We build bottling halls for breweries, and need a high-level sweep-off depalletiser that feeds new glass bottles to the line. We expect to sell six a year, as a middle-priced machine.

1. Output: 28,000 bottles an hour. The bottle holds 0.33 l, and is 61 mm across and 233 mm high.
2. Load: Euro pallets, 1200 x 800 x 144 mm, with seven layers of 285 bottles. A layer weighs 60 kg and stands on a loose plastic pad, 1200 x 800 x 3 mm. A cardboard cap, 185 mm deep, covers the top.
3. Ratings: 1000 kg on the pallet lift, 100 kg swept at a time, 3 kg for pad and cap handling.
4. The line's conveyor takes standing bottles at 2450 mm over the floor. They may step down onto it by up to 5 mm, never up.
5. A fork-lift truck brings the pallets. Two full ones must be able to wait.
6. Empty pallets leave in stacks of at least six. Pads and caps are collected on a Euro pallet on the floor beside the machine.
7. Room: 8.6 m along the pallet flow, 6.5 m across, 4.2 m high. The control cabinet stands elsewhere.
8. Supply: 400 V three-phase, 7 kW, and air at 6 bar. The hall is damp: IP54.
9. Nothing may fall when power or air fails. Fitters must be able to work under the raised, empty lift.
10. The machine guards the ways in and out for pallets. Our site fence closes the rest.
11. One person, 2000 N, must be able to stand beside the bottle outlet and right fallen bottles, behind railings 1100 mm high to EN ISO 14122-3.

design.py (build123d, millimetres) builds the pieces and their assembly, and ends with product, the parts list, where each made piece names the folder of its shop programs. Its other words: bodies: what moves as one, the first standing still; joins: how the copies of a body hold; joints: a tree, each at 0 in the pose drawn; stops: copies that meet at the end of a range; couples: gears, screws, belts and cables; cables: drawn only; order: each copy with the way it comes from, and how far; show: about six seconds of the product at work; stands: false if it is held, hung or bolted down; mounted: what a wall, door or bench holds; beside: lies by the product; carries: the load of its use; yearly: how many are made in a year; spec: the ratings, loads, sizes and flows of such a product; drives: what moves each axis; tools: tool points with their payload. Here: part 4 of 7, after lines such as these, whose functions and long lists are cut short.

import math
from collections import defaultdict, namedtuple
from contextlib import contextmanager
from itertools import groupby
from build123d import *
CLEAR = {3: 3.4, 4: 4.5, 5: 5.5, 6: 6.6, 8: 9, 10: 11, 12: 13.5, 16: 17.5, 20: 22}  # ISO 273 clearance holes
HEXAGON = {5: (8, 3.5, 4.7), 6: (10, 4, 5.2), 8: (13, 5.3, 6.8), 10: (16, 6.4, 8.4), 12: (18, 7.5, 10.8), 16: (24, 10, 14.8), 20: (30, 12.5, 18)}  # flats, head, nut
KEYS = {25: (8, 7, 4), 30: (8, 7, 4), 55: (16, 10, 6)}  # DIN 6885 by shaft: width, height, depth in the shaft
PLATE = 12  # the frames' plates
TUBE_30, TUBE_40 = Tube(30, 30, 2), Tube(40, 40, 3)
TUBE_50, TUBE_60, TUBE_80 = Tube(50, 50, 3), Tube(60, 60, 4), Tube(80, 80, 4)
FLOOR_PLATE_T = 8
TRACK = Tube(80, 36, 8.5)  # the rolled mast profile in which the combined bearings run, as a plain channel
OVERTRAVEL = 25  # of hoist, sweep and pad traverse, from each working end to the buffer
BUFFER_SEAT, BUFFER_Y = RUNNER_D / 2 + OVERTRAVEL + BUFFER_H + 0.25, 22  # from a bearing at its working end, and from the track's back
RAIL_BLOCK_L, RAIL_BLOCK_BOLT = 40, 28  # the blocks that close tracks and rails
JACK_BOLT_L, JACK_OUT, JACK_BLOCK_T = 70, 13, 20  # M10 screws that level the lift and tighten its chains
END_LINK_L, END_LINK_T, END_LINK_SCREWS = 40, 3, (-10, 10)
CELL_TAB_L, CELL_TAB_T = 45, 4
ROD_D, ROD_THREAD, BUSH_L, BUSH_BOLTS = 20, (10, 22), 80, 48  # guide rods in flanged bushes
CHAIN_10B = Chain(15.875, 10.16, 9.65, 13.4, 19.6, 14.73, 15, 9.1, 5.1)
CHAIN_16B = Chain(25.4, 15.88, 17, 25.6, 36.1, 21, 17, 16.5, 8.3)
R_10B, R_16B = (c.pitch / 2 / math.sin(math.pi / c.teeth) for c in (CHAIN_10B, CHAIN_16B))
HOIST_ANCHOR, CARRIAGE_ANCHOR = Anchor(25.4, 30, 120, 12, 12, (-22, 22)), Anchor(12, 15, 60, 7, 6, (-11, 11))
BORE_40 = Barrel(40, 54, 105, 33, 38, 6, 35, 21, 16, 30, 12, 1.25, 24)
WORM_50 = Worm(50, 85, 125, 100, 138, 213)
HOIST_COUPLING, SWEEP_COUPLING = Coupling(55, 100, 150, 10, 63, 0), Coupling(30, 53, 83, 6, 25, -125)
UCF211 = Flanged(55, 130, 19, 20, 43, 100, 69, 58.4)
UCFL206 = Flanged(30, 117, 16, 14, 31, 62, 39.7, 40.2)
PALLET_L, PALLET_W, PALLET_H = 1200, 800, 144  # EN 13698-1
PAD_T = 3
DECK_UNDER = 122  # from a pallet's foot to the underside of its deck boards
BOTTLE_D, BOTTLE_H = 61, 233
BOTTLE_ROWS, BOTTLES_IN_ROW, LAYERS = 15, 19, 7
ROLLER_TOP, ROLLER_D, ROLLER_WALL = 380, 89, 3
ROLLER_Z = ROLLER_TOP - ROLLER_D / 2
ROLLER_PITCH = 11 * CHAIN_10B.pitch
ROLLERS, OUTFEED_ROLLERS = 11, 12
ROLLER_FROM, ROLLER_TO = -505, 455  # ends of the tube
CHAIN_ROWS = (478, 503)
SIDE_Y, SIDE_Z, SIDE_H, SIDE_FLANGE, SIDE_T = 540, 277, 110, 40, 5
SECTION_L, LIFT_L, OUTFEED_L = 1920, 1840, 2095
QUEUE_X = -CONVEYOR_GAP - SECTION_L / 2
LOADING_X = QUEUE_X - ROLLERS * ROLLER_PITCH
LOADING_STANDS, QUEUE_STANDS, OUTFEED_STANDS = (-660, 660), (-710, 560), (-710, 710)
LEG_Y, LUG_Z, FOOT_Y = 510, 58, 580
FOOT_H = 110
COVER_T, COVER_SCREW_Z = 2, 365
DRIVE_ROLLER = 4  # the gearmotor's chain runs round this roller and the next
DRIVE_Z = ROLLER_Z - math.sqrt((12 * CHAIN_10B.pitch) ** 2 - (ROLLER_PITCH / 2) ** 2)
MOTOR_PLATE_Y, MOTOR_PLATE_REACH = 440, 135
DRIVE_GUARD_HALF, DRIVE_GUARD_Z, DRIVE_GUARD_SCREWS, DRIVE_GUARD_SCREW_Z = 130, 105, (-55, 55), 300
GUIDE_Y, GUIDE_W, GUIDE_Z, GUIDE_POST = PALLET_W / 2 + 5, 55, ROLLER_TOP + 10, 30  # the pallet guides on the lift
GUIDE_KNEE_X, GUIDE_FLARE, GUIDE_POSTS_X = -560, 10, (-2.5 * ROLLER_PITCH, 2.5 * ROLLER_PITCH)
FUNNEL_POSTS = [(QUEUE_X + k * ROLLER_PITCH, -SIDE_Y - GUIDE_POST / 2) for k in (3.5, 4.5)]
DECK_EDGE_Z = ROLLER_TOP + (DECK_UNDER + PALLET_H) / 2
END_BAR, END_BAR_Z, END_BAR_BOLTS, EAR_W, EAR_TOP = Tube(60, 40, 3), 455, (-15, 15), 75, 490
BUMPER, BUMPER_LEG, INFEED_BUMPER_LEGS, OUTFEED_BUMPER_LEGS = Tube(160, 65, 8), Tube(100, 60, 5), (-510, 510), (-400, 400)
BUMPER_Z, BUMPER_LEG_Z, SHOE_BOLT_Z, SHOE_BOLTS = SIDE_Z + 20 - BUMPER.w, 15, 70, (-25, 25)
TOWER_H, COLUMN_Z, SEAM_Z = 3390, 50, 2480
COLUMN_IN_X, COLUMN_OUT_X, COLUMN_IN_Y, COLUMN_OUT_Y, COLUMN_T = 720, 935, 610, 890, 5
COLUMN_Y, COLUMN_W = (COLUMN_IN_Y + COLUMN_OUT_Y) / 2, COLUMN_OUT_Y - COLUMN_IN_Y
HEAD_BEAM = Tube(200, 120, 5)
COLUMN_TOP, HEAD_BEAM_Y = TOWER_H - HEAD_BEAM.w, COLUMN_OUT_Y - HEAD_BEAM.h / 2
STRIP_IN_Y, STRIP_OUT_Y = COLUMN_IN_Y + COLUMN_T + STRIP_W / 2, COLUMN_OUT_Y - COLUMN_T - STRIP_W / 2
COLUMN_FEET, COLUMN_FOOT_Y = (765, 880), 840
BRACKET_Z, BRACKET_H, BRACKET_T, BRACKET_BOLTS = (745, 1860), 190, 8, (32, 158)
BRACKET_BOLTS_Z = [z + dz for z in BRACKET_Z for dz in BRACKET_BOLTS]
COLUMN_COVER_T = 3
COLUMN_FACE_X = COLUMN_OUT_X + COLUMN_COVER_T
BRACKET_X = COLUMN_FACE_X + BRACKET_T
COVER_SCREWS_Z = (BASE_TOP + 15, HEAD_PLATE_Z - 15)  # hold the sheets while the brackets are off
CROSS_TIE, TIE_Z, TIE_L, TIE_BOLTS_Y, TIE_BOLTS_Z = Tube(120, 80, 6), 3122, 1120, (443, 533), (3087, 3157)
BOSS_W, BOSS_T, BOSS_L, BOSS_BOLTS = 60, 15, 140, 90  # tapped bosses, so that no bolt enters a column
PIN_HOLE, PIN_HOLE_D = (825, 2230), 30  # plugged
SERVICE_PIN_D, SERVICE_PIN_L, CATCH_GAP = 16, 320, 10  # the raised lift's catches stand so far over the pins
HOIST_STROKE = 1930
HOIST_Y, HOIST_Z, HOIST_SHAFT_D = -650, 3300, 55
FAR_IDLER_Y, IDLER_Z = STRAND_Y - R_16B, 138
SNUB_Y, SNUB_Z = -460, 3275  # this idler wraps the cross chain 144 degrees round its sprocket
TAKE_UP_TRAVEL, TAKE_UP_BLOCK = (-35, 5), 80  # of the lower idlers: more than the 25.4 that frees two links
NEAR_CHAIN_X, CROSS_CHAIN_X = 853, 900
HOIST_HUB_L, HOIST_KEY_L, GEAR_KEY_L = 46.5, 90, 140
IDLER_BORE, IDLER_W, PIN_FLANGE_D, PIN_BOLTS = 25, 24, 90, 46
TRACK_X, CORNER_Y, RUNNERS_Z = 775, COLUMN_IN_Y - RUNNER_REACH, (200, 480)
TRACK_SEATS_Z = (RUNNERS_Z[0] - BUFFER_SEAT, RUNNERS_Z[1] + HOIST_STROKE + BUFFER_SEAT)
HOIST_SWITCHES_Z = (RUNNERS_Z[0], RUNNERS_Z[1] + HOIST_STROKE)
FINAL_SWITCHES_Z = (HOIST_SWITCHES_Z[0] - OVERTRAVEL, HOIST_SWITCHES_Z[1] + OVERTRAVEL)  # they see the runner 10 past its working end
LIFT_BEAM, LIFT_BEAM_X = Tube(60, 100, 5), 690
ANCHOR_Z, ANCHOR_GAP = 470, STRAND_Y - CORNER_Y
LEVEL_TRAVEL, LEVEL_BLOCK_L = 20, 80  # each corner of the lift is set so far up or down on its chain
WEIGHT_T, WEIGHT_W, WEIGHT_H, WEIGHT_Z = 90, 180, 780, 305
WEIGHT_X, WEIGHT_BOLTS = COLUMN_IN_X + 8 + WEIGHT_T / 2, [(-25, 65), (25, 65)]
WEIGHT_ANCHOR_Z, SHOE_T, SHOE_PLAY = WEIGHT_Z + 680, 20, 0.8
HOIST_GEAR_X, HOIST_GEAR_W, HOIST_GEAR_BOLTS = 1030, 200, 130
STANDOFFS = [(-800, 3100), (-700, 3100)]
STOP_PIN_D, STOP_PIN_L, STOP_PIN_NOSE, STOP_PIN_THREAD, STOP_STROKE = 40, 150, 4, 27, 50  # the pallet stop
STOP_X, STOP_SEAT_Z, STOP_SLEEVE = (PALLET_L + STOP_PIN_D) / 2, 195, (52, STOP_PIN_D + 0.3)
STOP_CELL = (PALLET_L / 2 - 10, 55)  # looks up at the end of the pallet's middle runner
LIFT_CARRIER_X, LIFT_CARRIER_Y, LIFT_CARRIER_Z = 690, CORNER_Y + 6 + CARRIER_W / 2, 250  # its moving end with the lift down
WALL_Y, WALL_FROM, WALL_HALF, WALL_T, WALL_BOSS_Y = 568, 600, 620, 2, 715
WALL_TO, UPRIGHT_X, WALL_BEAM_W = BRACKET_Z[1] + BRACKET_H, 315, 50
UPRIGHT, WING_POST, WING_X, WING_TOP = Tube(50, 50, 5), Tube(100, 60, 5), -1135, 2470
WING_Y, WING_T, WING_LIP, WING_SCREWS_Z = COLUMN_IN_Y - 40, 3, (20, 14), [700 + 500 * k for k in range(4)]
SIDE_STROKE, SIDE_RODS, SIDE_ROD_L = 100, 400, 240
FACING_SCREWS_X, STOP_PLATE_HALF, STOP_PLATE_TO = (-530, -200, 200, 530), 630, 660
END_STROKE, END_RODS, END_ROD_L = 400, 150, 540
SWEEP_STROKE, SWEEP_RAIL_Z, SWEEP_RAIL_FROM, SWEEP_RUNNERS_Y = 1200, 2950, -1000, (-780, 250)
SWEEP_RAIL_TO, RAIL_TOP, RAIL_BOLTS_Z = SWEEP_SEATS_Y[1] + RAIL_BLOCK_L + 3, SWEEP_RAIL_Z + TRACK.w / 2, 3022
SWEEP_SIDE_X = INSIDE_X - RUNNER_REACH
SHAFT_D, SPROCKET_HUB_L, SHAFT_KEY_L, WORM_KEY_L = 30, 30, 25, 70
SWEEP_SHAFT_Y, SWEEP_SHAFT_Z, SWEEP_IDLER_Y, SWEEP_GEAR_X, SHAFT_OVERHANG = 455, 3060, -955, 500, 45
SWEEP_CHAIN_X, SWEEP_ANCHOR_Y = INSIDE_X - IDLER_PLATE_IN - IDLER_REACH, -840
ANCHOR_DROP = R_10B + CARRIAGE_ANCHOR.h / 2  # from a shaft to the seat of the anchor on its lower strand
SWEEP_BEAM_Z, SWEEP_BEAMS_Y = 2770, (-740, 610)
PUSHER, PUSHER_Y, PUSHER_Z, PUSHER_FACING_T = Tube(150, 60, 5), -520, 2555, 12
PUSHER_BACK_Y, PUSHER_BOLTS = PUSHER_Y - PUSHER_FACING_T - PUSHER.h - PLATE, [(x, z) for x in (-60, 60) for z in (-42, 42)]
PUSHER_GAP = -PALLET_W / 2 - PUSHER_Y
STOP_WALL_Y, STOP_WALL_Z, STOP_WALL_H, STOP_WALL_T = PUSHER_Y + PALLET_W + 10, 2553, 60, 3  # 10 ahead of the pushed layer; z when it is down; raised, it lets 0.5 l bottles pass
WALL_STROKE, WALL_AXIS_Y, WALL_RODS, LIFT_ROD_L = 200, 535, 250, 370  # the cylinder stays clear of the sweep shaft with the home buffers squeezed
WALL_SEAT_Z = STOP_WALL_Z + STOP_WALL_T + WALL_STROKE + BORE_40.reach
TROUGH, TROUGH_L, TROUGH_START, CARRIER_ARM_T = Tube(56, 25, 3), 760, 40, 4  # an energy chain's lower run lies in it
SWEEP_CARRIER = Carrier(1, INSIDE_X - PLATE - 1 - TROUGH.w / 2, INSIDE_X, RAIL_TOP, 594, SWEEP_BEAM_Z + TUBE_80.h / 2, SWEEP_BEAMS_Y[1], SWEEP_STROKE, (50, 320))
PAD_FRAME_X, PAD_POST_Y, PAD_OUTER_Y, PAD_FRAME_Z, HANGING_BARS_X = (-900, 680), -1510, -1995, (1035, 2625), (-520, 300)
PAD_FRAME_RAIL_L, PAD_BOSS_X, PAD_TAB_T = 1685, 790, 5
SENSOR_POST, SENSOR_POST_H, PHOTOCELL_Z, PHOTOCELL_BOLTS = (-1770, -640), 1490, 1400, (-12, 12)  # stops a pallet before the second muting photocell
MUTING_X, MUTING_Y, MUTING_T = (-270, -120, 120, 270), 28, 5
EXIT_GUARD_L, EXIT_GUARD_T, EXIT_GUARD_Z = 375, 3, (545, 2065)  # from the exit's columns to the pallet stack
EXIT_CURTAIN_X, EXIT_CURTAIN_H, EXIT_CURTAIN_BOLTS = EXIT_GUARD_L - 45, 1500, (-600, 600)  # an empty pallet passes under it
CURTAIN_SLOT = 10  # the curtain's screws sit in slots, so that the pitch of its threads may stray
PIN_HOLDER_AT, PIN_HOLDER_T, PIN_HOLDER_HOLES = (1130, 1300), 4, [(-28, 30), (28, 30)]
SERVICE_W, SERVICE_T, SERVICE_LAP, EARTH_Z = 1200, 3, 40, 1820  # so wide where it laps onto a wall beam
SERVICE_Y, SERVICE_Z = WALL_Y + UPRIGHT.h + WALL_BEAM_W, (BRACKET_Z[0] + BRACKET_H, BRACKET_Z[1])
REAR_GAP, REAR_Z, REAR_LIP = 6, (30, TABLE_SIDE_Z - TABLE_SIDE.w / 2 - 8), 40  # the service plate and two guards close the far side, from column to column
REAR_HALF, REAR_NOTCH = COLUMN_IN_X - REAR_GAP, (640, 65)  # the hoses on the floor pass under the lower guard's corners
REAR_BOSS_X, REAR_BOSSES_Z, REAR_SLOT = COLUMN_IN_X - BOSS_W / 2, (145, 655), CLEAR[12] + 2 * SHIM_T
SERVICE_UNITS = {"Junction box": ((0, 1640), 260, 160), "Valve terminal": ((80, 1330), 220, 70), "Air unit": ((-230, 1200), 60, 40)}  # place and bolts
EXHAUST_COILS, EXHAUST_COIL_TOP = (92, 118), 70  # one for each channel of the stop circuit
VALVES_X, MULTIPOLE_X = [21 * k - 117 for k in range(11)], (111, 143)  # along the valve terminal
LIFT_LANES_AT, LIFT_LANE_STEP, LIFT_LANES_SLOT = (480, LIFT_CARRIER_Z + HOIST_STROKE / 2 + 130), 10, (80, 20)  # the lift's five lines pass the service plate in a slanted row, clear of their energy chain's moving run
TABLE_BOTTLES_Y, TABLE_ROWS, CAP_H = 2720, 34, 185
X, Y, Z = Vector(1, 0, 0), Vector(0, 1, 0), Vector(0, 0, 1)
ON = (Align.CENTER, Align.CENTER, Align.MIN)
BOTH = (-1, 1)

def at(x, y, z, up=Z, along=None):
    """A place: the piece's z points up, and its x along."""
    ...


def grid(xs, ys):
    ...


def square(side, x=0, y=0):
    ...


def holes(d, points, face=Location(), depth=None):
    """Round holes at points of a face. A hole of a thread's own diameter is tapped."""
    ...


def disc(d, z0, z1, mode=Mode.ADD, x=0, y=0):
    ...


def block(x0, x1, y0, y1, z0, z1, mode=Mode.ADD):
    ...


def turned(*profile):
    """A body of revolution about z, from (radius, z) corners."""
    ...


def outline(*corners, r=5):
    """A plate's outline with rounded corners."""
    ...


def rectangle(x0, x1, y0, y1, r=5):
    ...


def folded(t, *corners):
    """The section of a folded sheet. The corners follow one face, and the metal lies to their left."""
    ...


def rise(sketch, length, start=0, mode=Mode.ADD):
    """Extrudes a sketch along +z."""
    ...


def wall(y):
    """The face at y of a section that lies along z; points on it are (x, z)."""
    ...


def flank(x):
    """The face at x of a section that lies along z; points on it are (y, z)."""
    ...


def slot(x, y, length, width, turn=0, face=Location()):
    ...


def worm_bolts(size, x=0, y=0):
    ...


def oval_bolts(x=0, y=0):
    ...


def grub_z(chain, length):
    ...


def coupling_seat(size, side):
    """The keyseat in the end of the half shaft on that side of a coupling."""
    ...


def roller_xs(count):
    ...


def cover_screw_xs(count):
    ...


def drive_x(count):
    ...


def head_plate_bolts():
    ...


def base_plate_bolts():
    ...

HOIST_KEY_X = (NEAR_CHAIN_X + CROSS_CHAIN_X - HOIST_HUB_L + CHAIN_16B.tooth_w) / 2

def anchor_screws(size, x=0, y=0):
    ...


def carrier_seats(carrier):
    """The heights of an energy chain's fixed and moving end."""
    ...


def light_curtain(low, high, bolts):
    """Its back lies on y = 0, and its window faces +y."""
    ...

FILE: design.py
def make_exit_curtain():
    return light_curtain(-EXIT_CURTAIN_H / 2, EXIT_CURTAIN_H / 2, EXIT_CURTAIN_BOLTS)


def make_muting_bar():
    # Its back edge lies on y = 0, against the far curtain's stand
    with BuildPart() as bar:
        rise(rectangle(MUTING_X[0] - 30, MUTING_X[-1] + 30, 0, MUTING_Y + 18), MUTING_T)
        holes(3, [(x + dx, MUTING_Y) for x in MUTING_X for dx in PHOTOCELL_BOLTS])
        holes(14, [(0, 22)])  # for the curtain's lead
    return bar.part


def make_exit_guard():
    # Shuts the way in between a column and the pallet stack, and carries the exit's light curtain at its outer end
    height = EXIT_GUARD_Z[1] - EXIT_GUARD_Z[0]
    with BuildPart() as guard:
        rise(folded(EXIT_GUARD_T, (0, 0), (EXIT_GUARD_L, 0), (EXIT_GUARD_L, 35)), height, -height / 2)
        for z in EXIT_CURTAIN_BOLTS:
            slot(EXIT_CURTAIN_X, z, CURTAIN_SLOT, CLEAR[5], 90, wall(0))
    return guard.part


def make_pin_holder():
    with BuildPart() as holder:
        rise(rectangle(-55, 55, 0, 55), PIN_HOLDER_T)
        holes(SERVICE_PIN_D + 1, PIN_HOLDER_HOLES)
    return holder.part


def service_bolts(name, x=0, z=0):
    _, wide, high = SERVICE_UNITS[name]
    return [(x + s * wide / 2, z + s * high / 2) for s in BOTH]


def rear_outline(*half):
    return outline(*half, *[(-x, z) for x, z in half[::-1]])


def make_service_plate():
    (low, high), lap, (x, z) = SERVICE_Z, SERVICE_W / 2, LIFT_LANES_AT
    with BuildPart() as plate:
        rise(rear_outline((lap, low - SERVICE_LAP), (lap, low + REAR_GAP), (REAR_HALF, low + REAR_GAP), (REAR_HALF, high - REAR_GAP), (lap, high - REAR_GAP),
                          (lap, high + SERVICE_LAP)), SERVICE_T)
        slot(-x, z, *LIFT_LANES_SLOT, -45)  # its edge trim is left off
        for name, (place, _, _) in SERVICE_UNITS.items():
            holes(CLEAR[6], service_bolts(name, *place))
        holes(CLEAR[6], [(0, EARTH_Z)])  # for the earth stud, kept free of paint
    return plate.part


def make_upper_rear_guard():
    # Closes the far side from the upper wall beam to the table
    lap = SERVICE_W / 2
    with BuildPart() as guard:
        rise(rear_outline((lap, WALL_TO - SERVICE_LAP), (lap, WALL_TO + REAR_GAP), (REAR_HALF, WALL_TO + REAR_GAP), (REAR_HALF, REAR_Z[1])), SERVICE_T)
    return guard.part


def rear_guard_bolts():
    return grid((-REAR_BOSS_X, REAR_BOSS_X), [z + s * BOSS_BOLTS / 2 for z in REAR_BOSSES_Z for s in BOTH])


def make_lower_rear_guard():
    # Shuts the way in under the lift, from the floor to the lower wall beam; it is folded along z, and its face lies on x = 0
    low, high, (notch_x, notch_z) = REAR_Z[0], BRACKET_Z[0] - REAR_GAP, REAR_NOTCH
    with BuildPart() as guard:
        rise(folded(COVER_T, (-REAR_LIP, low), (0, low), (0, high), (-REAR_LIP, high)), 2 * REAR_HALF, -REAR_HALF)
        for s in BOTH:
            block(-REAR_LIP, 0, low, notch_z, s * notch_x, s * REAR_HALF, Mode.SUBTRACT)
        for x, z in rear_guard_bolts():
            slot(z, x, REAR_SLOT, CLEAR[12], 90, flank(0))
    return guard.part


def make_junction_box():
    """The cabinet's cables plug in underneath: two sockets for motors and brakes, one for 24 V and signals, and one for each encoder."""
    # Every cable leaves it through a gland, which is left off
    with BuildPart() as box:
        rise(rectangle(-150, 150, -100, 100, r=6), 104)
        rise(rectangle(-152, 152, -102, 102, r=8), 16, 104)
        for x, z in ((-72, 8), (72, 8), (-72, 56)):
            block(x - 65, x + 65, -128, -100, z, z + 43)
        with Locations(*[at(x, -100, 78, up=-Y) for x in (32, 72, 112)]):
            Cylinder(12.5, 24, align=ON)
        holes(6, service_bolts("Junction box"), depth=10)
    return box.part


def make_valve_terminal():
    with BuildPart() as terminal:
        rise(rectangle(-135, MULTIPOLE_X[1] + 3, -45, 45), 30)
        with Locations(*[(x, 0, 30) for x in VALVES_X]):
            Box(18, 110, 42, align=ON)
        block(*MULTIPOLE_X, -40, 40, 30, 80)
        holes(6, service_bolts("Valve terminal"), depth=10)
    return terminal.part


def make_air_unit():
    """Shut-off valve, filter, regulator with gauge, lubricator, and the safety exhaust valve with its two coils and its silencer."""
    with BuildPart() as service:
        rise(rectangle(-75, 135, -30, 30), 60)
        for x in EXHAUST_COILS:
            block(x - 11, x + 11, 30, EXHAUST_COIL_TOP, 15, 45)
        with Locations(at(105, -30, 30, up=-Y)):
            Cylinder(16, 80, align=ON)
        for x in (-36, 36):
            with Locations(at(x, -30, 30, up=-Y)):
                Cylinder(24, 95, align=ON)
        with Locations(at(-36, 30, 30, up=Y)):
            Cylinder(19, 55, align=ON)
        disc(44, 60, 82, x=-36)
        holes(6, service_bolts("Air unit"), depth=10)
    return service.part


# ======================================== What the machine handles ========================================

ROW_PITCH = round(BOTTLE_D * math.sqrt(3) / 2, 1)


def make_pallet():
    """EN 13698-1: three runners on nine blocks, three cross boards and five deck boards."""
    runners_y = [(-400, -300), (-72.5, 72.5), (300, 400)]
    with BuildPart() as pallet:
        for y0, y1 in runners_y:
            block(-600, 600, y0, y1, 0, 22)
        for x0, x1 in [(-600, -455), (-72.5, 72.5), (455, 600)]:
            for y0, y1 in runners_y:
                block(x0, x1, y0, y1, 22, 100)
            block(x0, x1, -400, 400, 100, DECK_UNDER)
        for y0, y1 in [(-400, -255), (-214, -114), (-72.5, 72.5), (114, 214), (255, 400)]:
            block(-600, 600, y0, y1, DECK_UNDER, PALLET_H)
    return pallet.part


def make_pad(thick=PAD_T):
    with BuildPart() as pad:
        rise(rectangle(-PALLET_L / 2, PALLET_L / 2, -PALLET_W / 2, PALLET_W / 2, r=60), thick)
    return pad.part


def make_cap():
    with BuildPart() as cap:
        rise(rectangle(-PALLET_L / 2 - 10, PALLET_L / 2 + 10, -PALLET_W / 2 - 10, PALLET_W / 2 + 10, r=25), CAP_H, 4 - CAP_H)
        rise(rectangle(-PALLET_L / 2 - 6, PALLET_L / 2 + 6, -PALLET_W / 2 - 6, PALLET_W / 2 + 6, r=21), CAP_H, -CAP_H, Mode.SUBTRACT)
        for s in BOTH:
            block(s * 490, s * 496, -s * PALLET_W / 2, -s * PALLET_W, -25, 25 - CAP_H, Mode.SUBTRACT)  # the slit of a corner's flap
    return cap.part


def make_layer(rows=BOTTLE_ROWS, rings=BOTTLE_ROWS):
    """Staggered rows of 0.33 l bottles."""
    bottle = turned((0, 0), (BOTTLE_D / 2 - 0.2, 0), (BOTTLE_D / 2 - 0.2, 125), (18, 165), (12.5, BOTTLE_H), (0, BOTTLE_H)).solid()
    places = [Pos((k - (BOTTLES_IN_ROW - 1) / 2 + (row % 2 - 0.5) / 2) * BOTTLE_D, (row - (rows - 1) / 2) * ROW_PITCH)
              for row in range(rows) for k in range(BOTTLES_IN_ROW) if min(row, k, rows - 1 - row, BOTTLES_IN_ROW - 1 - k) < rings]
    solids = [place * bottle for place in places]
    if 2 * rings < rows:
        solids.append(Box((BOTTLES_IN_ROW - 2 * rings - 0.5) * BOTTLE_D, (rows - 2 * rings - 0.2) * ROW_PITCH, BOTTLE_H, align=ON).solid())
    return Compound(solids)


# ======================================== Assembly ========================================

# Grub screws, the piston rods' threads and the screws of axles, gear motors and chain anchors go in with thread-locking compound.

PLACES, BODIES = defaultdict(list), defaultdict(list, frame=[])
JOINS, ORDER, JOINTS, COUPLES, DRIVES, STOPS, BESIDE, CABLES = [], [], [], [], [], [], [], []
STEPS, CYLINDERS, CELLS, ANCHORS, END_LINKS = [ORDER], {}, {}, {}, {}


def put(piece, *places, on="frame"):
    """Places copies of a piece on a body, and gives their names."""
    names = [f"{piece}-{len(PLACES[piece]) + k + 1}" for k in range(len(places))]
    PLACES[piece] += places
    BODIES[on] += names
    return names


def step(names, way, travel=100):
    """One step of the assembly: straight in from one side, or along a list of moves, which run from the place outward."""
    moves = {"path": [list(move) for move in way]} if isinstance(way, list) else {"from": [round(v, 4) for v in way], "travel": travel}
    STEPS[-1].append({"put": names, **moves})
    return names


def fit(piece, places, way, travel=100, on="frame"):
    """Places copies, and brings them in from one side as the next step."""
    return step(put(piece, *places, on=on), way, travel)


@contextmanager
def aside(name):
    """The steps within are built aside, as a group."""
    STEPS.append([])
    yield ["@" + name]
    steps = STEPS.pop()
    STEPS[-1].append({"group": name, "steps": steps})


def join(kind, these, those):
    """Joins copies pair by pair, or each of many to one."""
    count = max(len(these), len(those))
    JOINS.extend([these[k % len(these)], those[k % len(those)], kind] for k in range(count))
    return these


def weld(names, *others):
    for those in others:
        join("weld", names, those)
    return names


def axis_of(place):
    return Plane(place).z_dir


def point(place, *offset):
    return (place * Pos(*offset)).position


def under(face, t=PLATE):
    """The other side of a plate."""
    return face * at(0, 0, -t, up=-Z)


def pair(x, t=PLATE):
    """Two plates that are drawn in y and z, from |x| outward."""
    return [flank(-x - t), flank(x)]


def screw(piece, face, points=((0, 0),), on="frame", then=()):
    """Screws or nuts at points of a face, driven from outside it."""
    length = piece.rpartition("x")[2]
    travel = int(length) + 2 if length.isdigit() else 45
    return fit(piece, [face * Pos(*p) for p in points], [axis_of(face) * travel, *then] if then else axis_of(face), travel, on)


def thread(piece, *places, on="frame"):
    """Chains and belts are threaded round their wheels and closed in place."""
    names = put(piece, *places, on=on)
    STEPS[-1].append({"put": names, "in_place": "threaded"})
    return names


def joint(name, kind, on, point, axis, travel=None, **more):
    JOINTS.append({"name": name, "type": kind, "on": on, "moves": name, "at": list(point), "axis": list(axis), **({"range": list(travel)} if travel else {}), **more})


def drive(name, parts, rated, peak, speed, brake=False):
    DRIVES.append({"joint": name, "by": parts, "rated": rated, "peak": peak, "speed": speed, "brake": brake})


def couple(follows, leads, follower, leader, **how):
    COUPLES.append({"follows": follows, "drive": leads, "between": [follower, leader], **how})


def stop(name, value, *between):
    STOPS.append({"joint": name, "at": value, "between": list(between)})


def runners(faces, on):
    """Combined bearings; each face is the outside of the plate, with x along the track."""
    rings = []
    for face in faces:
        rings += put("Combined bearing ring", face, on=on)
        step(put("Combined bearing stud", face, on=on) + rings[-1:], axis_of(face), 40)
        screw("Nyloc nut M20", under(face), on=on)
    return rings


def feet(points, plate_z, soles=()):
    """Levelling feet: a stud locked in its floor plate, with a nut under the frame and a nut on it."""
    fit("Nut M16", [at(x, y, plate_z - HEXAGON[16][2]) for x, y in points], -Z, 30)
    fit("Foot stud", [at(x, y, FOOT_H + 1) for x, y in points], -Z, FOOT_H)
    fit("Nut M16", [at(x, y, PLATE) for x, y in points], -Z, 30)
    fit("Sole plate" if soles else "Foot plate", soles or [at(x, y, 0) for x, y in points], -Z, 15)
    for x, y in points:
        fit("Nut M16", [at(x, y, plate_z + PLATE)], [Z * 48, -Y * 200] if y == -FOOT_Y else Z, 60)


def plug(size, tubes, z, way=1):
    """Plastic plugs in the ends of tubes, at z along each."""
    for tube in tubes:
        piece, _, number = tube.rpartition("-")
        end = PLACES[piece][int(number) - 1] * at(0, 0, z, up=Z * way)
        join("press", fit(f"Tube plug {size.w}", [end], axis_of(end), 20), [tube])


def grub_screw(hub, bore, z, on):
    """The grub screw of a hub, down on its key."""
    _, height, depth = KEYS[bore]
    screw("Grub screw M8x10", hub * at(bore / 2 + height - depth + 10, 0, z, up=X), on=on)


def coupled_shaft(piece, size, shaft, on):
    """Two halves, whose keys lie in line in the coupling that clamps them."""
    width, height, _ = KEYS[size.bore]
    halves, groups = [], []
    for side, half in zip(BOTH, ("shaft", "drive shaft")):
        with aside(f"{piece.lower()} {half} with key") as group:
            halves += fit(f"{piece} {half}", [shaft], Z, on=on)
            fit(f"Key {width}x{height}x{size.key}", [shaft * Pos(0, 0, coupling_seat(size, side)[0])], Z, on=on)
        groups.append(group)
    join("clamp", fit(f"{piece} coupling", [shaft * Pos(0, 0, size.x)], Z, on=on), halves)
    for side, group in zip(BOTH, groups):
        step(group, X * side, size.length)


def chain_anchor_on(size, seat, on, bolt, grip=PLATE):
    """An anchor on a plate's face, along the seat's y, bolted from behind through so much steel."""
    anchor = fit("Hoist anchor" if size is HOIST_ANCHOR else "Carriage anchor", [seat], axis_of(seat), 20, on)
    screw(bolt, under(seat, grip), anchor_screws(size), on)
    return anchor[0]


def jack_lug(top, out, gap, plate, on="frame"):
    """A lug on a plate, so far over the top of a sliding block. Gives the places of its lock nut and its screw."""
    axis = at(*(top + out * JACK_OUT), along=out)
    weld(fit("Take-up lug", [axis * Pos(0, 0, gap)], out, on=on), plate)
    return axis * Pos(0, 0, gap + PLATE), axis * Pos(0, 0, JACK_BOLT_L)


def jack_screw(nut, head, on="frame"):
    screw("Nut M10", nut, on=on)
    screw(f"Bolt M10x{JACK_BOLT_L}", head, on=on)


def end_link(name, seat, on):
    """One end of the energy chain of the joint with that name."""
    END_LINKS[name, on] = seat
    fit("End link", [seat], axis_of(seat), 30, on)
    screw("Bolt M5x8", seat * Pos(0, 0, END_LINK_T), grid([0], END_LINK_SCREWS), on)


def gear_motor(piece, flange, on, turns):
    """The case, output and motor of a worm gear motor, as one step's copies."""
    return put(f"{piece} gear case", flange, on=on) + put(f"{piece} gear output", flange, on=turns) + put(f"{piece} motor", flange, on=on)


def flange_bearing(seat, shaft):
    step(put("Flange bearing", seat) + put("Flange bearing ring", seat, on=shaft), axis_of(seat), 50)
    screw("Flange bolt M12x30", seat * Pos(0, 0, UCFL206.thick), oval_bolts())


def photocell(name, face, on="frame"):
    """It looks along the face's x."""
    CELLS[name] = face
    fit("Photocell", [face], axis_of(face), 30, on)
    screw("Cap screw M3x20", face * Pos(0, 0, 16), grid([0], PHOTOCELL_BOLTS), on)


def cell_tab(face, way, carrier, on="frame"):
    """A welded tab whose top is the face for a photocell."""
    weld(fit("Cell tab", [face * Pos(0, 0, -CELL_TAB_T)], way, 60, on), carrier)


def air_cylinder(name, piece, face, on, size, stroke, out, speed):
    """A cylinder whose rod points along the face's z, and stands so far out."""
    parts = put(piece, face, on=on) + put(piece + " rod", face * Pos(0, 0, out), on=name)
    joint(name, "slide", on, face.position, axis_of(face), (-out, stroke - out))
    CYLINDERS[name] = face, size, stroke
    pull, push = (round(0.6 * math.pi / 4 * (size.bore ** 2 - rod ** 2)) for rod in (size.rod, 0))  # at 6 bar
    drive(name, parts, pull, push, speed)
    for end in (-out, stroke - out):
        stop(name, end, *parts)
    return parts


def flanged_cylinder(name, piece, face, on, size, stroke, out, speed, t=PLATE, then=()):
    step(air_cylinder(name, piece, face, on, size, stroke, out, speed), -axis_of(face), size.reach + size.stud_l + out + 5)
    screw(f"Cap screw M{size.thread}x{25 if t == PLATE else 20}", face * Pos(0, 0, t), square(size.screws), on, then)


def guided_cylinder(name, piece, face, on, size, stroke, out, speed, rod, spread, t=PLATE, bush="Ball bush"):
    """A cylinder between two guide rods; gives the face on which the moving plate lies."""
    flanged_cylinder(name, piece, face, on, size, stroke, out, speed, t)
    back, head = under(face, 0), face * Pos(0, 0, size.reach + out)
    fit(bush, [back * Pos(s * spread, 0) for s in BOTH], axis_of(back), 20, on)
    screw("Cap screw M6x16", back * Pos(0, 0, 8), [(s * spread + u * BUSH_BOLTS / 2, 0) for s in BOTH for u in BOTH], on)
    fit(rod, [head * Pos(s * spread, 0) for s in BOTH], axis_of(face), END_ROD_L, name)
    return head


def fasten_to_rods(name, head, size, spread, t=PLATE):
    screw(f"Rod nut M{size.stud}", head * Pos(0, 0, t), on=name)
    screw("Bolt M10x30" if t == PLATE else "Bolt M10x20", head * Pos(0, 0, t), [(-spread, 0), (spread, 0)], name)


# ---- Roller conveyors ----


def motor_hanger(x, z, count, sides, on):
    """The cross beam and plate for a conveyor's gear motor."""
    motor_x = x + drive_x(count)
    beam = weld(fit("Stand beam", [at(motor_x + MOTOR_PLATE_REACH, SIDE_T - SIDE_Y, z + SIDE_Z - TUBE_50.h / 2, up=Y)], -Z, on=on), sides)
    weld(fit("Motor plate", [at(motor_x, MOTOR_PLATE_Y + PLATE, z + DRIVE_Z, up=-Y)], -Z, 200, on), beam)


def side_place(x, z, side):
    return at(x, side * SIDE_Y, z + SIDE_Z, up=X * -side, along=Y * -side)


def roller_bed(name, x, z, count, cover, on="frame", spliced=None):
    """Rollers, chains, gear motor and cover in a finished frame; the gear motor's shaft is the driven joint."""
    xs, axis_z = [x + dx for dx in roller_xs(count)], z + ROLLER_Z
    motor_x = x + drive_x(count)
    flange = at(motor_x, MOTOR_PLATE_Y, z + DRIVE_Z, up=-Y, along=-X)
    parts = step(gear_motor("Conveyor", flange, on, name), -Y, 70)
    screw("Bolt M8x25", under(flange), worm_bolts(WORM_50), on)
    hub = at(motor_x, CHAIN_ROWS[0], z + DRIVE_Z, up=Y, along=-X)
    wheel = fit("Drive sprocket", [hub], Y, 45, name)
    grub_screw(hub, 25, grub_z(CHAIN_10B, SPROCKET_HUB_L), name)
    joint(name, "hinge", on, hub.position, Y)
    drive(name, parts[:2], 55, 95, 274)

    heads, groups = [], []
    for k, roller_x in enumerate(xs):
        body, place = f"{name} {k + 1}", at(roller_x, 0, axis_z, up=Y)
        ends = place * at(0, 0, ROLLER_FROM, up=-Z), place * Pos(0, 0, ROLLER_TO)
        with aside(body) as group:
            tube = fit("Roller tube", [place], Z, on=body)
            for piece, end in zip(("Bearing head", "Sprocket head"), ends):
                head, ring = put(piece, end, on=body), put(piece + " ring", end, on=on)
                step(head + ring, axis_of(end), 30)
                join("crimp", head, tube)
            fit("Roller axle", [place], Y, 2 * SIDE_Y, on)
        heads += head
        groups += group
        joint(body, "hinge", on, (roller_x, 0, axis_z), Y)
    way_in = [Z * 150, X * 100, Z * 200] if on == "hoist" else Z  # on the lift, past the lugs of its jack screws
    step(groups, way_in, 250)
    for side in BOTH:
        face = at(0, side * SIDE_Y, axis_z, up=Y * side)
        screw("Bolt M12x20", face, [(u, 0) for k, u in enumerate(xs) if side > 0 or k != spliced], on)

    for k in range(count - 1):
        chain = thread("Drive chain" if k == DRIVE_ROLLER else "Roller chain", at(xs[k], CHAIN_ROWS[k % 2], axis_z, up=-Y), on=on)[0]
        if k == DRIVE_ROLLER:
            for n in (k, k + 1):
                couple(f"{name} {n + 1}", name, heads[n], wheel[0], belt=chain)
        else:
            follows, leads = (k, k + 1) if k < DRIVE_ROLLER else (k + 1, k)
            couple(f"{name} {follows + 1}", f"{name} {leads + 1}", heads[follows], heads[leads], belt=chain)
    fit(cover, [side_place(x, z, 1)], [Z * 100, -Y * 100, Z * 200] if on == "hoist" else Z, 200, on)
    screw("Bolt M5x8", at(x, SIDE_Y + COVER_T, z + COVER_SCREW_Z, up=Y), grid(cover_screw_xs(count), [0]), on)


def drive_guard(name, x):
    seat = at(x, SIDE_Y, 0, up=-Y)
    with aside(name + " drive guard") as guard:
        weld(fit("Drive guard", [seat], Z), fit("Drive guard face", [seat * Pos(0, 0, -COVER_T)], Y))
    step(guard, Y, 120)
    screw("Bolt M5x8", at(x, SIDE_Y + COVER_T, DRIVE_GUARD_SCREW_Z, up=Y), grid(DRIVE_GUARD_SCREWS, [0]))


def floor_conveyor(name, x, count, length, side_piece, cover, stands, end=0, bumper_legs=(), spliced=None):
    """A welded section on four feet; at the line's end it has a stop bar and a bumper, and before the lift a funnel."""
    with aside(name + " section") as section:
        sides = fit(side_piece, [side_place(x, 0, s) for s in BOTH], Z)
        for dx in stands:
            beam = weld(fit("Stand beam", [at(x + dx, SIDE_T - SIDE_Y, SIDE_Z - TUBE_50.h / 2, up=Y)], -Z), sides)
            legs = weld(fit("Stand leg", [at(x + dx, s * LEG_Y, LUG_Z + PLATE) for s in BOTH], -Z), beam)
            weld(fit("Foot lug", [at(x + dx, s * FOOT_Y, LUG_Z, along=X * s) for s in BOTH], -Z), legs)
        motor_hanger(x, 0, count, sides, "frame")
        if end:
            bar_x, shoe_y = x + end * (length - EAR_W) / 2, -SIDE_Y - BUMPER_LEG.h - SIDE_T
            weld(fit("End ear", [at(bar_x - EAR_W / 2, y, SIDE_Z + SIDE_H, up=-Y) for y in (SIDE_T - SIDE_Y, SIDE_Y)], Z), sides)
            bumper = weld(fit("Bumper", [at(x + end * (length - SECTION_L) / 2, -SIDE_Y, BUMPER_Z + BUMPER.w / 2, up=-X, along=-Z)], -Y), sides[:1])
            legs = weld(fit("Bumper leg", [at(x + dx, -SIDE_Y - BUMPER_LEG.h / 2, 0) for dx in bumper_legs], -Z), bumper)
            weld(fit("Leg nut plate", [at(x + dx, shoe_y + SIDE_T + BUMPER_LEG.wall + PLATE, 0, up=-Y) for dx in bumper_legs], -Z), legs)
            fit("Bumper shoe", [at(x + dx, shoe_y, 0, up=X) for dx in bumper_legs], -Y, 200)
            screw("Flange bolt M10x25", at(x, shoe_y, SHOE_BOLT_Z, up=-Y), [(dx + u, 0) for dx in bumper_legs for u in SHOE_BOLTS])
        else:
            weld(fit("Guide post", [at(*p, GUIDE_Z) for p in FUNNEL_POSTS], -Y), sides[:1])
        feet([(x + dx, s * FOOT_Y) for dx in stands for s in BOTH], LUG_Z)
        roller_bed(name, x, 0, count, cover, spliced=spliced)
        drive_guard(name, x + drive_x(count))
        if end:
            with aside(name + " stop bar") as stop_bar:
                inner = SIDE_Y - SIDE_T - PLATE
                bar = fit("End bar", [at(bar_x, -inner, END_BAR_Z, up=Y, along=Z)], Z)
                for s in BOTH:
                    weld(fit("End bar cap", [at(bar_x, s * inner, END_BAR_Z, up=Y * s, along=Z)], Y * s), bar)
            step(stop_bar, Z)
            for s in BOTH:
                screw("Bolt M10x16", at(bar_x, s * SIDE_Y, END_BAR_Z, up=Y * s), grid([0], END_BAR_BOLTS))
        else:
            fit("Funnel", [at(0, 0, GUIDE_Z)], Z)
            screw("Bolt M10x30", at(0, 0, GUIDE_Z + PLATE), FUNNEL_POSTS)
    return section


def infeed():
    step(floor_conveyor("queue rollers", QUEUE_X, ROLLERS, SECTION_L, "Infeed side", "Chain cover", QUEUE_STANDS, spliced=0), -X)
    step(floor_conveyor("loading rollers", LOADING_X, ROLLERS, SECTION_L, "Infeed side", "Chain cover", LOADING_STANDS, -1, INFEED_BUMPER_LEGS, ROLLERS - 1), -X)
    splice = at((QUEUE_X + LOADING_X) / 2, -SIDE_Y, ROLLER_Z, up=-Y)
    fit("Splice plate", [splice], -Y)
    screw("Bolt M12x25", splice * Pos(0, 0, SIDE_T), [(s * ROLLER_PITCH / 2, 0) for s in BOTH])


# ---- Tower and hoist ----

HOIST_RANGE = (-HOIST_STROKE - OVERTRAVEL, OVERTRAVEL)
BARS_OPEN = {"near centring": -SIDE_STROKE, "far centring": -SIDE_STROKE}


def end_plate(end, side, x, t=PLATE, z=0):
    """Places a plate that is drawn in |y| and z on a tower end, from |x| outward."""
    return at(end * (x if end == side else x + t), 0, z, up=X * side)


def end_bolts(piece, end, x, points, side=1):
    return screw(piece, at(end * x, 0, 0, up=X * end), [(side * end * y, z) for y, z in points])


def wall_bosses(end, side, x=COLUMN_IN_X):
    return [at(end * x, side * WALL_BOSS_Y, z + BRACKET_H / 2, up=X * -end, along=Z) for z in BRACKET_Z]


def gap_cell(end):
    """The face of the photocell that looks across the gap between the lift and a floor conveyor."""
    return at(end * COLUMN_OUT_X, CELL_TAB_L - COLUMN_IN_Y, DECK_EDGE_Z, up=X * end, along=Y)


def end_seat(track, seats, k):
    """The seat of the buffer at the start (k = 0) or end of a track."""
    return track * Pos(0, 0, seats[k]) * Rot(0, 180 * k, 0)


def track_stop(seat, way=None):
    """It comes in by the track's open side, or from the way given. Gives its buffer."""
    with aside(f"track stop {len(PLACES['Track stop']) + 1}") as group:
        fit("Track stop", [seat], Z)
        buffer = screw("Buffer", seat, [(0, BUFFER_Y)])
    step(group, *([way, 180] if way else [Plane(seat).y_dir, 60]))
    for s in BOTH:
        screw("Bolt M10x25", seat * at(s * TRACK.w / 2, BUFFER_Y, -RAIL_BLOCK_BOLT, up=X * s))
    return buffer[0]

def side_portal(side):
    """Two columns and a head beam, welded as one. Gives it with the buffers at the foot and head of its last track."""
    with aside("near portal" if side < 0 else "far portal") as portal:
        beam, seats, columns = fit("Head beam", [at(0, side * HEAD_BEAM_Y, TOWER_H - HEAD_BEAM.w / 2, up=X, along=Z)], Z), [], []
        for end in BOTH:
            root, inward = at(end * COLUMN_IN_X, side * COLUMN_Y, 0, along=X * end), X * -end
            weld(fit("Head beam cap", [end_plate(end, side, COLUMN_OUT_X - PLATE)], X * end), beam)
            top = weld(fit("Column top", [root * Pos(0, 0, SEAM_Z)], -Z), beam)
            lower = weld(fit("Left column" if end == side else "Right column", [root * Pos(0, 0, COLUMN_Z)], -Z), top)
            for piece, y in (("Outer strip", STRIP_OUT_Y), ("Inner strip", STRIP_IN_Y)):
                weld(fit(piece, [at(end * (COLUMN_OUT_X - PLATE / 2), side * y, 0, along=Y)], X * end), lower, top)
            weld(fit("Column foot", [at(0, side * COLUMN_FOOT_Y, COLUMN_Z, along=X * end)], -Z), lower)
            back = at(end * TRACK_X, side * COLUMN_IN_Y, 0, along=X * -side)
            weld(fit("Hoist track", [back], Y * -side), lower)
            seats += [end_seat(back, TRACK_SEATS_Z, k) for k in (0, 1)]
            weld(fit("Boss", wall_bosses(end, side), inward), lower)
            weld(fit("Boss", [at(end * COLUMN_IN_X, side * COLUMN_Y, RAIL_BOLTS_Z, up=inward)], inward), top)
            if side < 0:
                weld(fit("Boss", [at(end * PAD_BOSS_X, -COLUMN_OUT_Y, PAD_FRAME_Z[1], up=-Y)], -Y), top)
                cell_tab(gap_cell(end), Y, lower)
            else:
                weld(fit("Boss", [at(end * REAR_BOSS_X, SERVICE_Y - COVER_T, z, up=-Y, along=Z) for z in REAR_BOSSES_Z], inward), lower)
            columns += lower
        buffers = [track_stop(seat) for seat in seats]
        feet([(end * x, side * COLUMN_FOOT_Y) for end in BOTH for x in COLUMN_FEET], COLUMN_Z, [at(0, side * COLUMN_FOOT_Y, 0, along=X * end) for end in BOTH])
        join("press", fit("Hole plug", [at(end * PIN_HOLE[0], side * COLUMN_OUT_Y, PIN_HOLE[1], up=Y * side) for end in BOTH], Y * side, 20), columns)
    return portal, buffers[-2:]


def lift_carriage():
    z = HOIST_STROKE
    with aside("lift") as lift:
        sides = fit("Lift side", [side_place(0, z, s) for s in BOTH], Z, on="hoist")
        beams = fit("Lift beam", [at(e * LIFT_BEAM_X, PLATE - CORNER_Y, z + SIDE_Z - LIFT_BEAM.h / 2, up=Y) for e in BOTH], -Z, on="hoist")
        for beam in beams:
            weld([beam], sides)
        motor_hanger(0, z, ROLLERS, sides, "hoist")
        guide_posts = grid(GUIDE_POSTS_X, [s * (GUIDE_Y + GUIDE_W / 2) for s in BOTH])
        for x in GUIDE_POSTS_X:
            beam = weld(fit("Stand beam", [at(x, SIDE_T - SIDE_Y, z + SIDE_Z - TUBE_50.h / 2, up=Y)], -Z, on="hoist"), sides)
            weld(fit("Guide post", [at(u, y, z + GUIDE_Z) for u, y in guide_posts if u == x], Z, on="hoist"), beam)
        corners, jacks = {}, []
        for side, piece, chain_x in zip(BOTH, ("Near corner plate", "Far corner plate"), (NEAR_CHAIN_X, CROSS_CHAIN_X)):
            places = [at(0, side * CORNER_Y if e == side else side * (CORNER_Y - PLATE), z, up=Y * -e, along=X * e) for e in BOTH]
            corners[side] = weld(fit(piece, places, Y * side, on="hoist"), beams)
            for e, plate in zip(BOTH, corners[side]):
                top = Vector(e * chain_x, side * (CORNER_Y - PLATE), z + ANCHOR_Z + LEVEL_BLOCK_L / 2)
                jacks.append((e, side, chain_x, jack_lug(top, Y * -side, LEVEL_TRAVEL + 5, [plate], "hoist")))
        catch_z = PIN_HOLE[1] + SERVICE_PIN_D / 2 + CATCH_GAP
        weld(fit("Lift catch", [at(e * PIN_HOLE[0] + PLATE / 2, -CORNER_Y, catch_z, up=-X, along=-Y) for e in BOTH], -Y, on="hoist"), corners[-1])
        link = at(LIFT_CARRIER_X, LIFT_CARRIER_Y, z + LIFT_CARRIER_Z, up=-X, along=-Z)
        weld(fit("Lift carrier bracket", [link * Pos(0, 0, -FLOOR_PLATE_T)], Y, on="hoist"), corners[1][1:])
        seat = at(STOP_X, 0, z + STOP_SEAT_Z, along=X)
        weld(fit("Pallet stop seat", [seat], -X, on="hoist"), beams[1:])
        guide = weld(fit("Pallet stop guide", [at(STOP_X, 0, z + SIDE_Z - PLATE)], -X, on="hoist"), beams[1:])
        weld(fit("Pallet stop sleeve", [at(STOP_X, 0, z + SIDE_Z)], Z, on="hoist"), guide)
        cell = at(*STOP_CELL, z + SIDE_Z + CELL_TAB_L, up=-X, along=Z)
        cell_tab(cell, Z, guide, "hoist")
        flanged_cylinder("pallet stop", "Pallet stop cylinder", seat * Rot(0, 0, 180), "hoist", BORE_40, STOP_STROKE, STOP_STROKE, 100, then=[Z * 9, Y * 130, Z * 300])
        fit("Pallet stop pin", [seat * Pos(0, 0, BORE_40.reach + STOP_STROKE)], Z, STOP_PIN_L, "pallet stop")
        photocell("pallet at stop", cell, "hoist")
        roller_bed("lift rollers", 0, z, ROLLERS, "Lift chain cover", "hoist")
        fit("Pallet guide", [at(0, 0, z + GUIDE_Z + (PLATE if s < 0 else 0), up=Z * s) for s in BOTH], Z, 60, "hoist")
        screw("Bolt M10x30", at(0, 0, z + GUIDE_Z + PLATE), guide_posts, "hoist")
        for e, side, chain_x, jack in jacks:
            seat = at(e * chain_x, side * CORNER_Y, z + ANCHOR_Z, up=Y * side)
            fit("Level block", [under(seat)], Y * -side, 60, "hoist")
            ANCHORS["hoist", e, side] = chain_anchor_on(HOIST_ANCHOR, seat, "hoist", "Bolt M12x55", PLATE + JACK_BLOCK_T)
            jack_screw(*jack, "hoist")
        end_link("hoist", link, "hoist")
        rings = runners([at(e * TRACK_X, s * CORNER_Y, z + h, up=Y * s, along=Z) for e in BOTH for s in BOTH for h in RUNNERS_Z], "hoist")
    joint("hoist", "slide", "frame", (0, 0, z + ROLLER_TOP), Z, HOIST_RANGE, after=BARS_OPEN)  # the controller opens the side bars first
    return lift, rings[-2:]


def counterweight(name, end):
    """Goes into a near column from its open side, and gets its four shoes there."""
    seat_y = HOIST_Y - R_16B - ANCHOR_GAP
    with aside(name) as group:
        weight = fit("Counterweight", [at(end * WEIGHT_X, -COLUMN_Y, WEIGHT_Z)], Z, on=name)
        weld(fit("Weight lug", [at(0, seat_y - (PLATE if end < 0 else 0), 0, up=Y * -end, along=X * end)], X * end, on=name), weight)
        anchors = [chain_anchor_on(HOIST_ANCHOR, at(end * x, seat_y, WEIGHT_ANCHOR_Z, up=Y), name, "Bolt M12x30") for x in (NEAR_CHAIN_X, CROSS_CHAIN_X)]
    step(group, X * end, 300)
    for z, up in ((WEIGHT_Z - SHOE_T, -Z), (WEIGHT_Z + WEIGHT_H, Z)):
        for s in BOTH:
            shoe = at(end * WEIGHT_X, -COLUMN_Y, z + (SHOE_T if end != s else 0), up=Z * end * s, along=X * end)
            fit("Weight shoe", [shoe], [Y * -45 * s, X * 300 * end], on=name)
        face = at(end * WEIGHT_X, -COLUMN_Y, z + (SHOE_T if up == Z else 0), up=up)
        points = [(x, s * y) for x, y in WEIGHT_BOLTS for s in BOTH]
        screw("Shoe sleeve", face * Pos(0, 0, -SHOE_T), points, name)
        screw("Flange bolt M10x40", face, points, name)
    joint(name, "slide", "frame", (end * WEIGHT_X, -COLUMN_Y, WEIGHT_Z), -Z, HOIST_RANGE)
    return anchors


def idler(name, end, y, z, xs, jack=None):
    """Idler sprockets on a flanged pin inside an end plate; a lower one has a block outside, under a jack screw."""
    inward, wheels = X * -end, []
    with aside(name) as group:
        fit("Idler pin" if len(xs) == 1 else "Double idler pin", [at(end * COLUMN_OUT_X, y, z, up=inward)], Z)
        for k, x in enumerate(xs):
            if k:
                fit("Idler spacer", [at(end * (xs[0] - IDLER_W / 2), y, z, up=inward)], inward)
            place = at(end * x, y, z, up=inward)
            wheel = put("Hoist idler", place, on=f"{name} {k + 1}")
            step(wheel + put("Hoist idler ring", place), inward)
            joint(f"{name} {k + 1}", "hinge", "frame", place.position, X)
            wheels.append((f"{name} {k + 1}", wheel[0]))
        screw("Nyloc nut M20", at(end * (xs[-1] - IDLER_W / 2), y, z, up=inward))
    step(group, inward, 10)
    if jack:
        fit("Take-up block", [at(end * (COLUMN_OUT_X + PLATE), y, z, up=X * end)], X * end, 40)
        end_bolts("Bolt M10x45", end, COLUMN_OUT_X + PLATE + JACK_BLOCK_T, square(PIN_BOLTS, y, z))
        jack_screw(*jack)
    else:
        end_bolts("Flange bolt M10x25", end, COLUMN_OUT_X + PLATE, square(PIN_BOLTS, y, z))
    return wheels


def tower_end(end, sprockets):
    """Ties the two portals together at one end, with the bearing, idlers, chains and counterweight there."""
    out, name, outer = X * end, "entry" if end < 0 else "exit", COLUMN_OUT_X + PLATE
    weight_anchors = counterweight(name + " counterweight", end)
    with aside(name + " base") as base:
        plate = fit("Base plate", [end_plate(end, 1, COLUMN_OUT_X)], out)
        near, far = (jack_lug(Vector(end * outer, y - 14, IDLER_Z + TAKE_UP_BLOCK / 2), out, TAKE_UP_TRAVEL[1] + 2, plate) for y in (HOIST_Y, FAR_IDLER_Y))
        idlers = idler(name + " near idler", end, HOIST_Y, IDLER_Z, (CROSS_CHAIN_X, NEAR_CHAIN_X), near)
        idlers += idler(name + " far idler", end, FAR_IDLER_Y, IDLER_Z, (CROSS_CHAIN_X,), far)
    step(base, out, 200)
    end_bolts("Bolt M12x25", end, outer, base_plate_bolts())
    with aside(name + " tie") as tie:
        tube = fit("Cross tie", [at(end * (COLUMN_OUT_X - CROSS_TIE.h / 2), 0, TIE_Z, up=Y * end, along=Z)], out)
        for side in BOTH:
            weld(fit("Tie nut plate", [end_plate(end, side, COLUMN_OUT_X - CROSS_TIE.wall - PLATE)], Y * side, 160), tube)
    step(tie, out)
    seat = at(end * outer, HOIST_Y, HOIST_Z, up=out)
    with aside(name + " shaft head") as shaft_head:
        fit("Bearing head plate" if end < 0 else "Drive head plate", [end_plate(end, -1, COLUMN_OUT_X)], out)
        screw("Bolt M16x50", under(seat), square(UCF211.bolts))
        (snub, snub_wheel), = idler(name + " snub idler", end, SNUB_Y, SNUB_Z, (CROSS_CHAIN_X,))
        if end > 0:
            fit("Standoff", [at(outer, y, z, up=X) for y, z in STANDOFFS], out)
            screw("Bolt M16x30", at(COLUMN_OUT_X, 0, 0, up=-X), [(-y, z) for y, z in STANDOFFS])
    step(shaft_head, out, 320)
    with aside(name + " head") as head:
        fit("Idler head plate", [end_plate(end, 1, COLUMN_OUT_X)], out)
        idlers += idler(name + " top idler", end, FAR_IDLER_Y, HOIST_Z, (CROSS_CHAIN_X,))
    step(head, out)
    for side in BOTH:
        end_bolts("Bolt M12x25", end, outer, head_plate_bolts(), side)
        end_bolts("Bolt M12x30", end, outer, grid(TIE_BOLTS_Y, TIE_BOLTS_Z), side)
    step(put("Hoist bearing", seat) + put("Hoist bearing ring", seat, on="hoist shaft"), out, 300)
    screw("Nut M16", seat * Pos(0, 0, UCF211.thick), square(UCF211.bolts))

    chains = {x: thread(piece, flank(end * x))[0] for piece, x in (("Near chain", NEAR_CHAIN_X), ("Cross chain", CROSS_CHAIN_X))}
    couple(name + " counterweight", "hoist", weight_anchors[0], ANCHORS["hoist", end, -1], belt=chains[NEAR_CHAIN_X], ratio=1)
    if end < 0:
        couple("hoist shaft", "hoist", sprockets[NEAR_CHAIN_X], ANCHORS["hoist", end, -1], belt=chains[NEAR_CHAIN_X], ratio=math.degrees(1 / R_16B))
    couple(snub, "hoist shaft", snub_wheel, sprockets[CROSS_CHAIN_X], belt=chains[CROSS_CHAIN_X], crossed=True)
    for (body, wheel), x in zip(idlers, (CROSS_CHAIN_X, NEAR_CHAIN_X, CROSS_CHAIN_X, CROSS_CHAIN_X)):
        couple(body, "hoist shaft", wheel, sprockets[x], belt=chains[x])


def bracket_places(end, side):
    return [end_plate(end, side, COLUMN_FACE_X, BRACKET_T, z) for z in BRACKET_Z]


def bolt_brackets(end, side):
    end_bolts("Bolt M12x25", end, BRACKET_X, grid((STRIP_IN_Y, STRIP_OUT_Y), BRACKET_BOLTS_Z), side)


def close_column(end, side):
    for piece in ("Lower cover", "Upper cover"):
        fit(piece, [end_plate(end, side, COLUMN_OUT_X, COLUMN_COVER_T)], X * end)
    end_bolts("Bolt M5x8", end, COLUMN_FACE_X, grid((STRIP_IN_Y, STRIP_OUT_Y), COVER_SCREWS_Z), side)


def entry_wing(side):
    with aside("near wing" if side < 0 else "far wing") as wing:
        brackets = fit("Column bracket", bracket_places(-1, side), -X)
        arms = weld(fit("Wing arm", [at(0, side * WING_Y + (PLATE if side > 0 else 0), z, up=-Y) for z in BRACKET_Z], -X), brackets)
        weld(fit("Wing post", [at(WING_X, side * (WING_Y - WING_POST.h / 2), WALL_FROM, along=X * side)], Y * -side), arms)
        face_y = side * (WING_Y - WING_POST.h)
        fit("Entry wing" if side < 0 else "Far entry wing", [at(WING_X, face_y, 0)], Y * -side)
        screw("Bolt M5x8", at(WING_X, face_y - side * WING_T, 0, up=Y * -side, along=X * side), grid([0], WING_SCREWS_Z))
    step(wing, -X, 300)
    bolt_brackets(-1, side)


def tower():
    far, buffers = side_portal(1)
    step(far, Z)
    lift, rings = lift_carriage()
    step(lift, -Y, 200)
    step(side_portal(-1)[0], -Y, 200)
    for value, ring, buffer in zip(HOIST_RANGE, rings, buffers):
        stop("hoist", value, ring, buffer)
    switch_face = at(TRACK.w / 2 - TRACK_X, BUFFER_Y - COLUMN_IN_Y, 0, up=X)
    screw("Limit switch", switch_face, grid([0], HOIST_SWITCHES_Z))
    screw("Safety switch", switch_face, grid([0], FINAL_SWITCHES_Z))

    shaft, sprockets = at(0, HOIST_Y, HOIST_Z, up=X, along=Z), {end: {} for end in BOTH}
    with aside("hoist shaft") as shaft_group:
        coupled_shaft("Hoist", HOIST_COUPLING, shaft, "hoist shaft")
        fit(f"Key 16x10x{HOIST_KEY_L}", [shaft * Pos(0, 0, s * HOIST_KEY_X) for s in BOTH], Z, on="hoist shaft")
        for end in BOTH:
            for x in (NEAR_CHAIN_X, CROSS_CHAIN_X):
                hub = at(end * x, HOIST_Y, HOIST_Z, up=X * -end, along=Z)
                sprockets[end][x] = fit("Hoist sprocket", [hub], X * end, 420, "hoist shaft")[0]
                grub_screw(hub, HOIST_SHAFT_D, grub_z(CHAIN_16B, HOIST_HUB_L - 10), "hoist shaft")
    step(shaft_group, Z, 200)
    joint("hoist shaft", "hinge", "frame", shaft.position, X)
    for end in BOTH:
        tower_end(end, sprockets[end])

    face = at(HOIST_GEAR_X, HOIST_Y, HOIST_Z, up=X)
    fit("Key 16x10x140", [shaft * Pos(0, 0, HOIST_GEAR_X + HOIST_GEAR_W / 2)], Z, on="hoist shaft")
    with aside("hoist drive") as hoist_drive:
        parts = put("Hoist gear case", face) + put("Hoist gear output", shaft * Pos(0, 0, HOIST_GEAR_X), on="hoist shaft")
        step(parts + [n for piece in ("Hoist motor", "Hoist brake", "Hoist encoder") for n in put(piece, face)], Z)
        fit("Torque plate", [flank(HOIST_GEAR_X - PLATE)], -X)
        screw("Bolt M12x30", under(face), square(HOIST_GEAR_BOLTS))
    step(hoist_drive, X, 260)
    end_bolts("Bolt M16x30", 1, HOIST_GEAR_X, STANDOFFS)
    drive("hoist", parts, 18000, 30000, 208, brake=True)
    for end in BOTH:
        for side in BOTH:
            close_column(end, side)
        photocell("entry gap" if end < 0 else "exit gap", gap_cell(end))
    for side in BOTH:
        entry_wing(side)


# ---- Sweep and pad remover ----


def rail_place(side, x, z):
    return at(side * x, 0, z, up=Y, along=Z * -side)


def rail_block(seat, way):
    """Gives its buffer."""
    with aside(f"sweep block {len(PLACES['Rail block']) + 1}") as group:
        fit("Rail block", [seat], Z)
        buffer = screw("Buffer", seat, [(0, BUFFER_Y)])
    step(group, way, 180)
    screw("Bolt M10x25", seat * at(0, 0, -RAIL_BLOCK_BOLT, up=-Y))
    return buffer[0]


def carriage_stops(name, stroke, rings, *buffers):
    for value, ring, buffer in zip((-OVERTRAVEL, stroke + OVERTRAVEL), rings, buffers):
        stop(name, value, ring, buffer)


def carrier_trough(name, carrier, rail_copy):
    """The trough on a rail; the energy chain's fixed end lies at the middle of the travel."""
    end, y, seat_z = carrier.end, carrier.home + carrier.stroke / 2, carrier_seats(carrier)[0]
    places = [at(end * (carrier.rail_x - TRACK.h), y + dy, carrier.rail_top + TUBE_30.h / 2, up=X * end) for dy in carrier.posts]
    posts = weld(fit("Trough post", places, Z), rail_copy)
    weld(fit("Trough", [at(end * carrier.x, y, seat_z - TROUGH.wall, up=Y, along=-X)], Z), posts)
    return name, at(end * carrier.x, y, seat_z, along=Y), "frame"


def carrier_arm_on(name, piece, carrier, deck):
    end = carrier.end
    weld(fit(piece, [at(end * carrier.arm_x, carrier.home, carrier.arm_z, up=Y * -end, along=X * end)], Z, on=name), deck)
    return name, at(end * carrier.x, carrier.home, carrier_seats(carrier)[1], along=Y), name


def sweep_carriage():
    on, seat_z = "sweep", SWEEP_SHAFT_Z - ANCHOR_DROP
    with aside("sweep carriage") as carriage:
        sides = fit("Sweep side", pair(SWEEP_SIDE_X - PLATE), Z, on=on)
        rear, front = (weld(fit("Sweep beam", [at(PLATE - SWEEP_SIDE_X, y, SWEEP_BEAM_Z, up=X)], -Z, on=on), sides) for y in SWEEP_BEAMS_Y)
        weld(fit("Clamp shelf", [at(s * SWEEP_CHAIN_X, SWEEP_ANCHOR_Y, seat_z - PLATE, along=X * s) for s in BOTH], Z, on=on), sides)
        arm = weld(fit("Pusher arm", [at(0, SWEEP_BEAMS_Y[0], SWEEP_BEAM_Z - TUBE_80.h / 2, up=-Z)], -Z, on=on), rear)
        elbow = weld(fit("Pusher elbow", [at(0, PUSHER_BACK_Y - PLATE, PUSHER_Z, up=-Y, along=-X)], Y, on=on), arm)
        flange, face = at(0, PUSHER_BACK_Y, PUSHER_Z, up=-Y), at(0, PUSHER_Y, PUSHER_Z, up=Y)
        weld(fit("Pusher flange", [flange], Y, on=on), elbow)
        seat = at(0, WALL_AXIS_Y, WALL_SEAT_Z, up=-Z)
        weld(fit("Stop wall seat", [seat], -Y, on=on), front)
        end_link(*carrier_arm_on(on, "Sweep carrier arm", SWEEP_CARRIER, front))
        for s in BOTH:
            ANCHORS[on, s] = chain_anchor_on(CARRIAGE_ANCHOR, at(s * SWEEP_CHAIN_X, SWEEP_ANCHOR_Y, seat_z), on, "Cap screw M6x25")
        with aside("pusher") as pusher:
            beam = fit("Pusher", [at(0, PUSHER_BACK_Y + PLATE + PUSHER.h / 2, PUSHER_Z, up=-X, along=Z)], Z, on=on)
            weld(fit("Pusher boss", [flange * Pos(0, 0, -PLATE)], -Y, on=on), beam)
        step(pusher, Y)
        screw("Bolt M8x20", flange * Pos(0, 0, PLATE), PUSHER_BOLTS, on)
        fit("Pusher facing", [face * Pos(0, 0, -PUSHER_FACING_T)], Y, on=on)
        screw("Countersunk screw M5x20", face, grid(FACING_SCREWS_X, [0]), on)
        head = guided_cylinder("stop wall", "Stop wall cylinder", seat, on, BORE_40, WALL_STROKE, 0, 250, "Lift rod", WALL_RODS)
        JOINTS[-1]["after"] = {on: PUSHER_GAP}  # it comes down when the pusher has met the layer
        fit("Stop wall", [at(0, STOP_WALL_Y, STOP_WALL_Z + WALL_STROKE, up=X)], -Z, 200, "stop wall")
        fasten_to_rods("stop wall", head, BORE_40, WALL_RODS, STOP_WALL_T)
        rings = runners([at(s * SWEEP_SIDE_X, y, SWEEP_RAIL_Z, up=X * s) for s in BOTH for y in SWEEP_RUNNERS_Y], on)
    joint(on, "slide", "frame", (0, PUSHER_Y, SWEEP_RAIL_Z), Y, (-OVERTRAVEL, SWEEP_STROKE + OVERTRAVEL))
    return carriage, rings
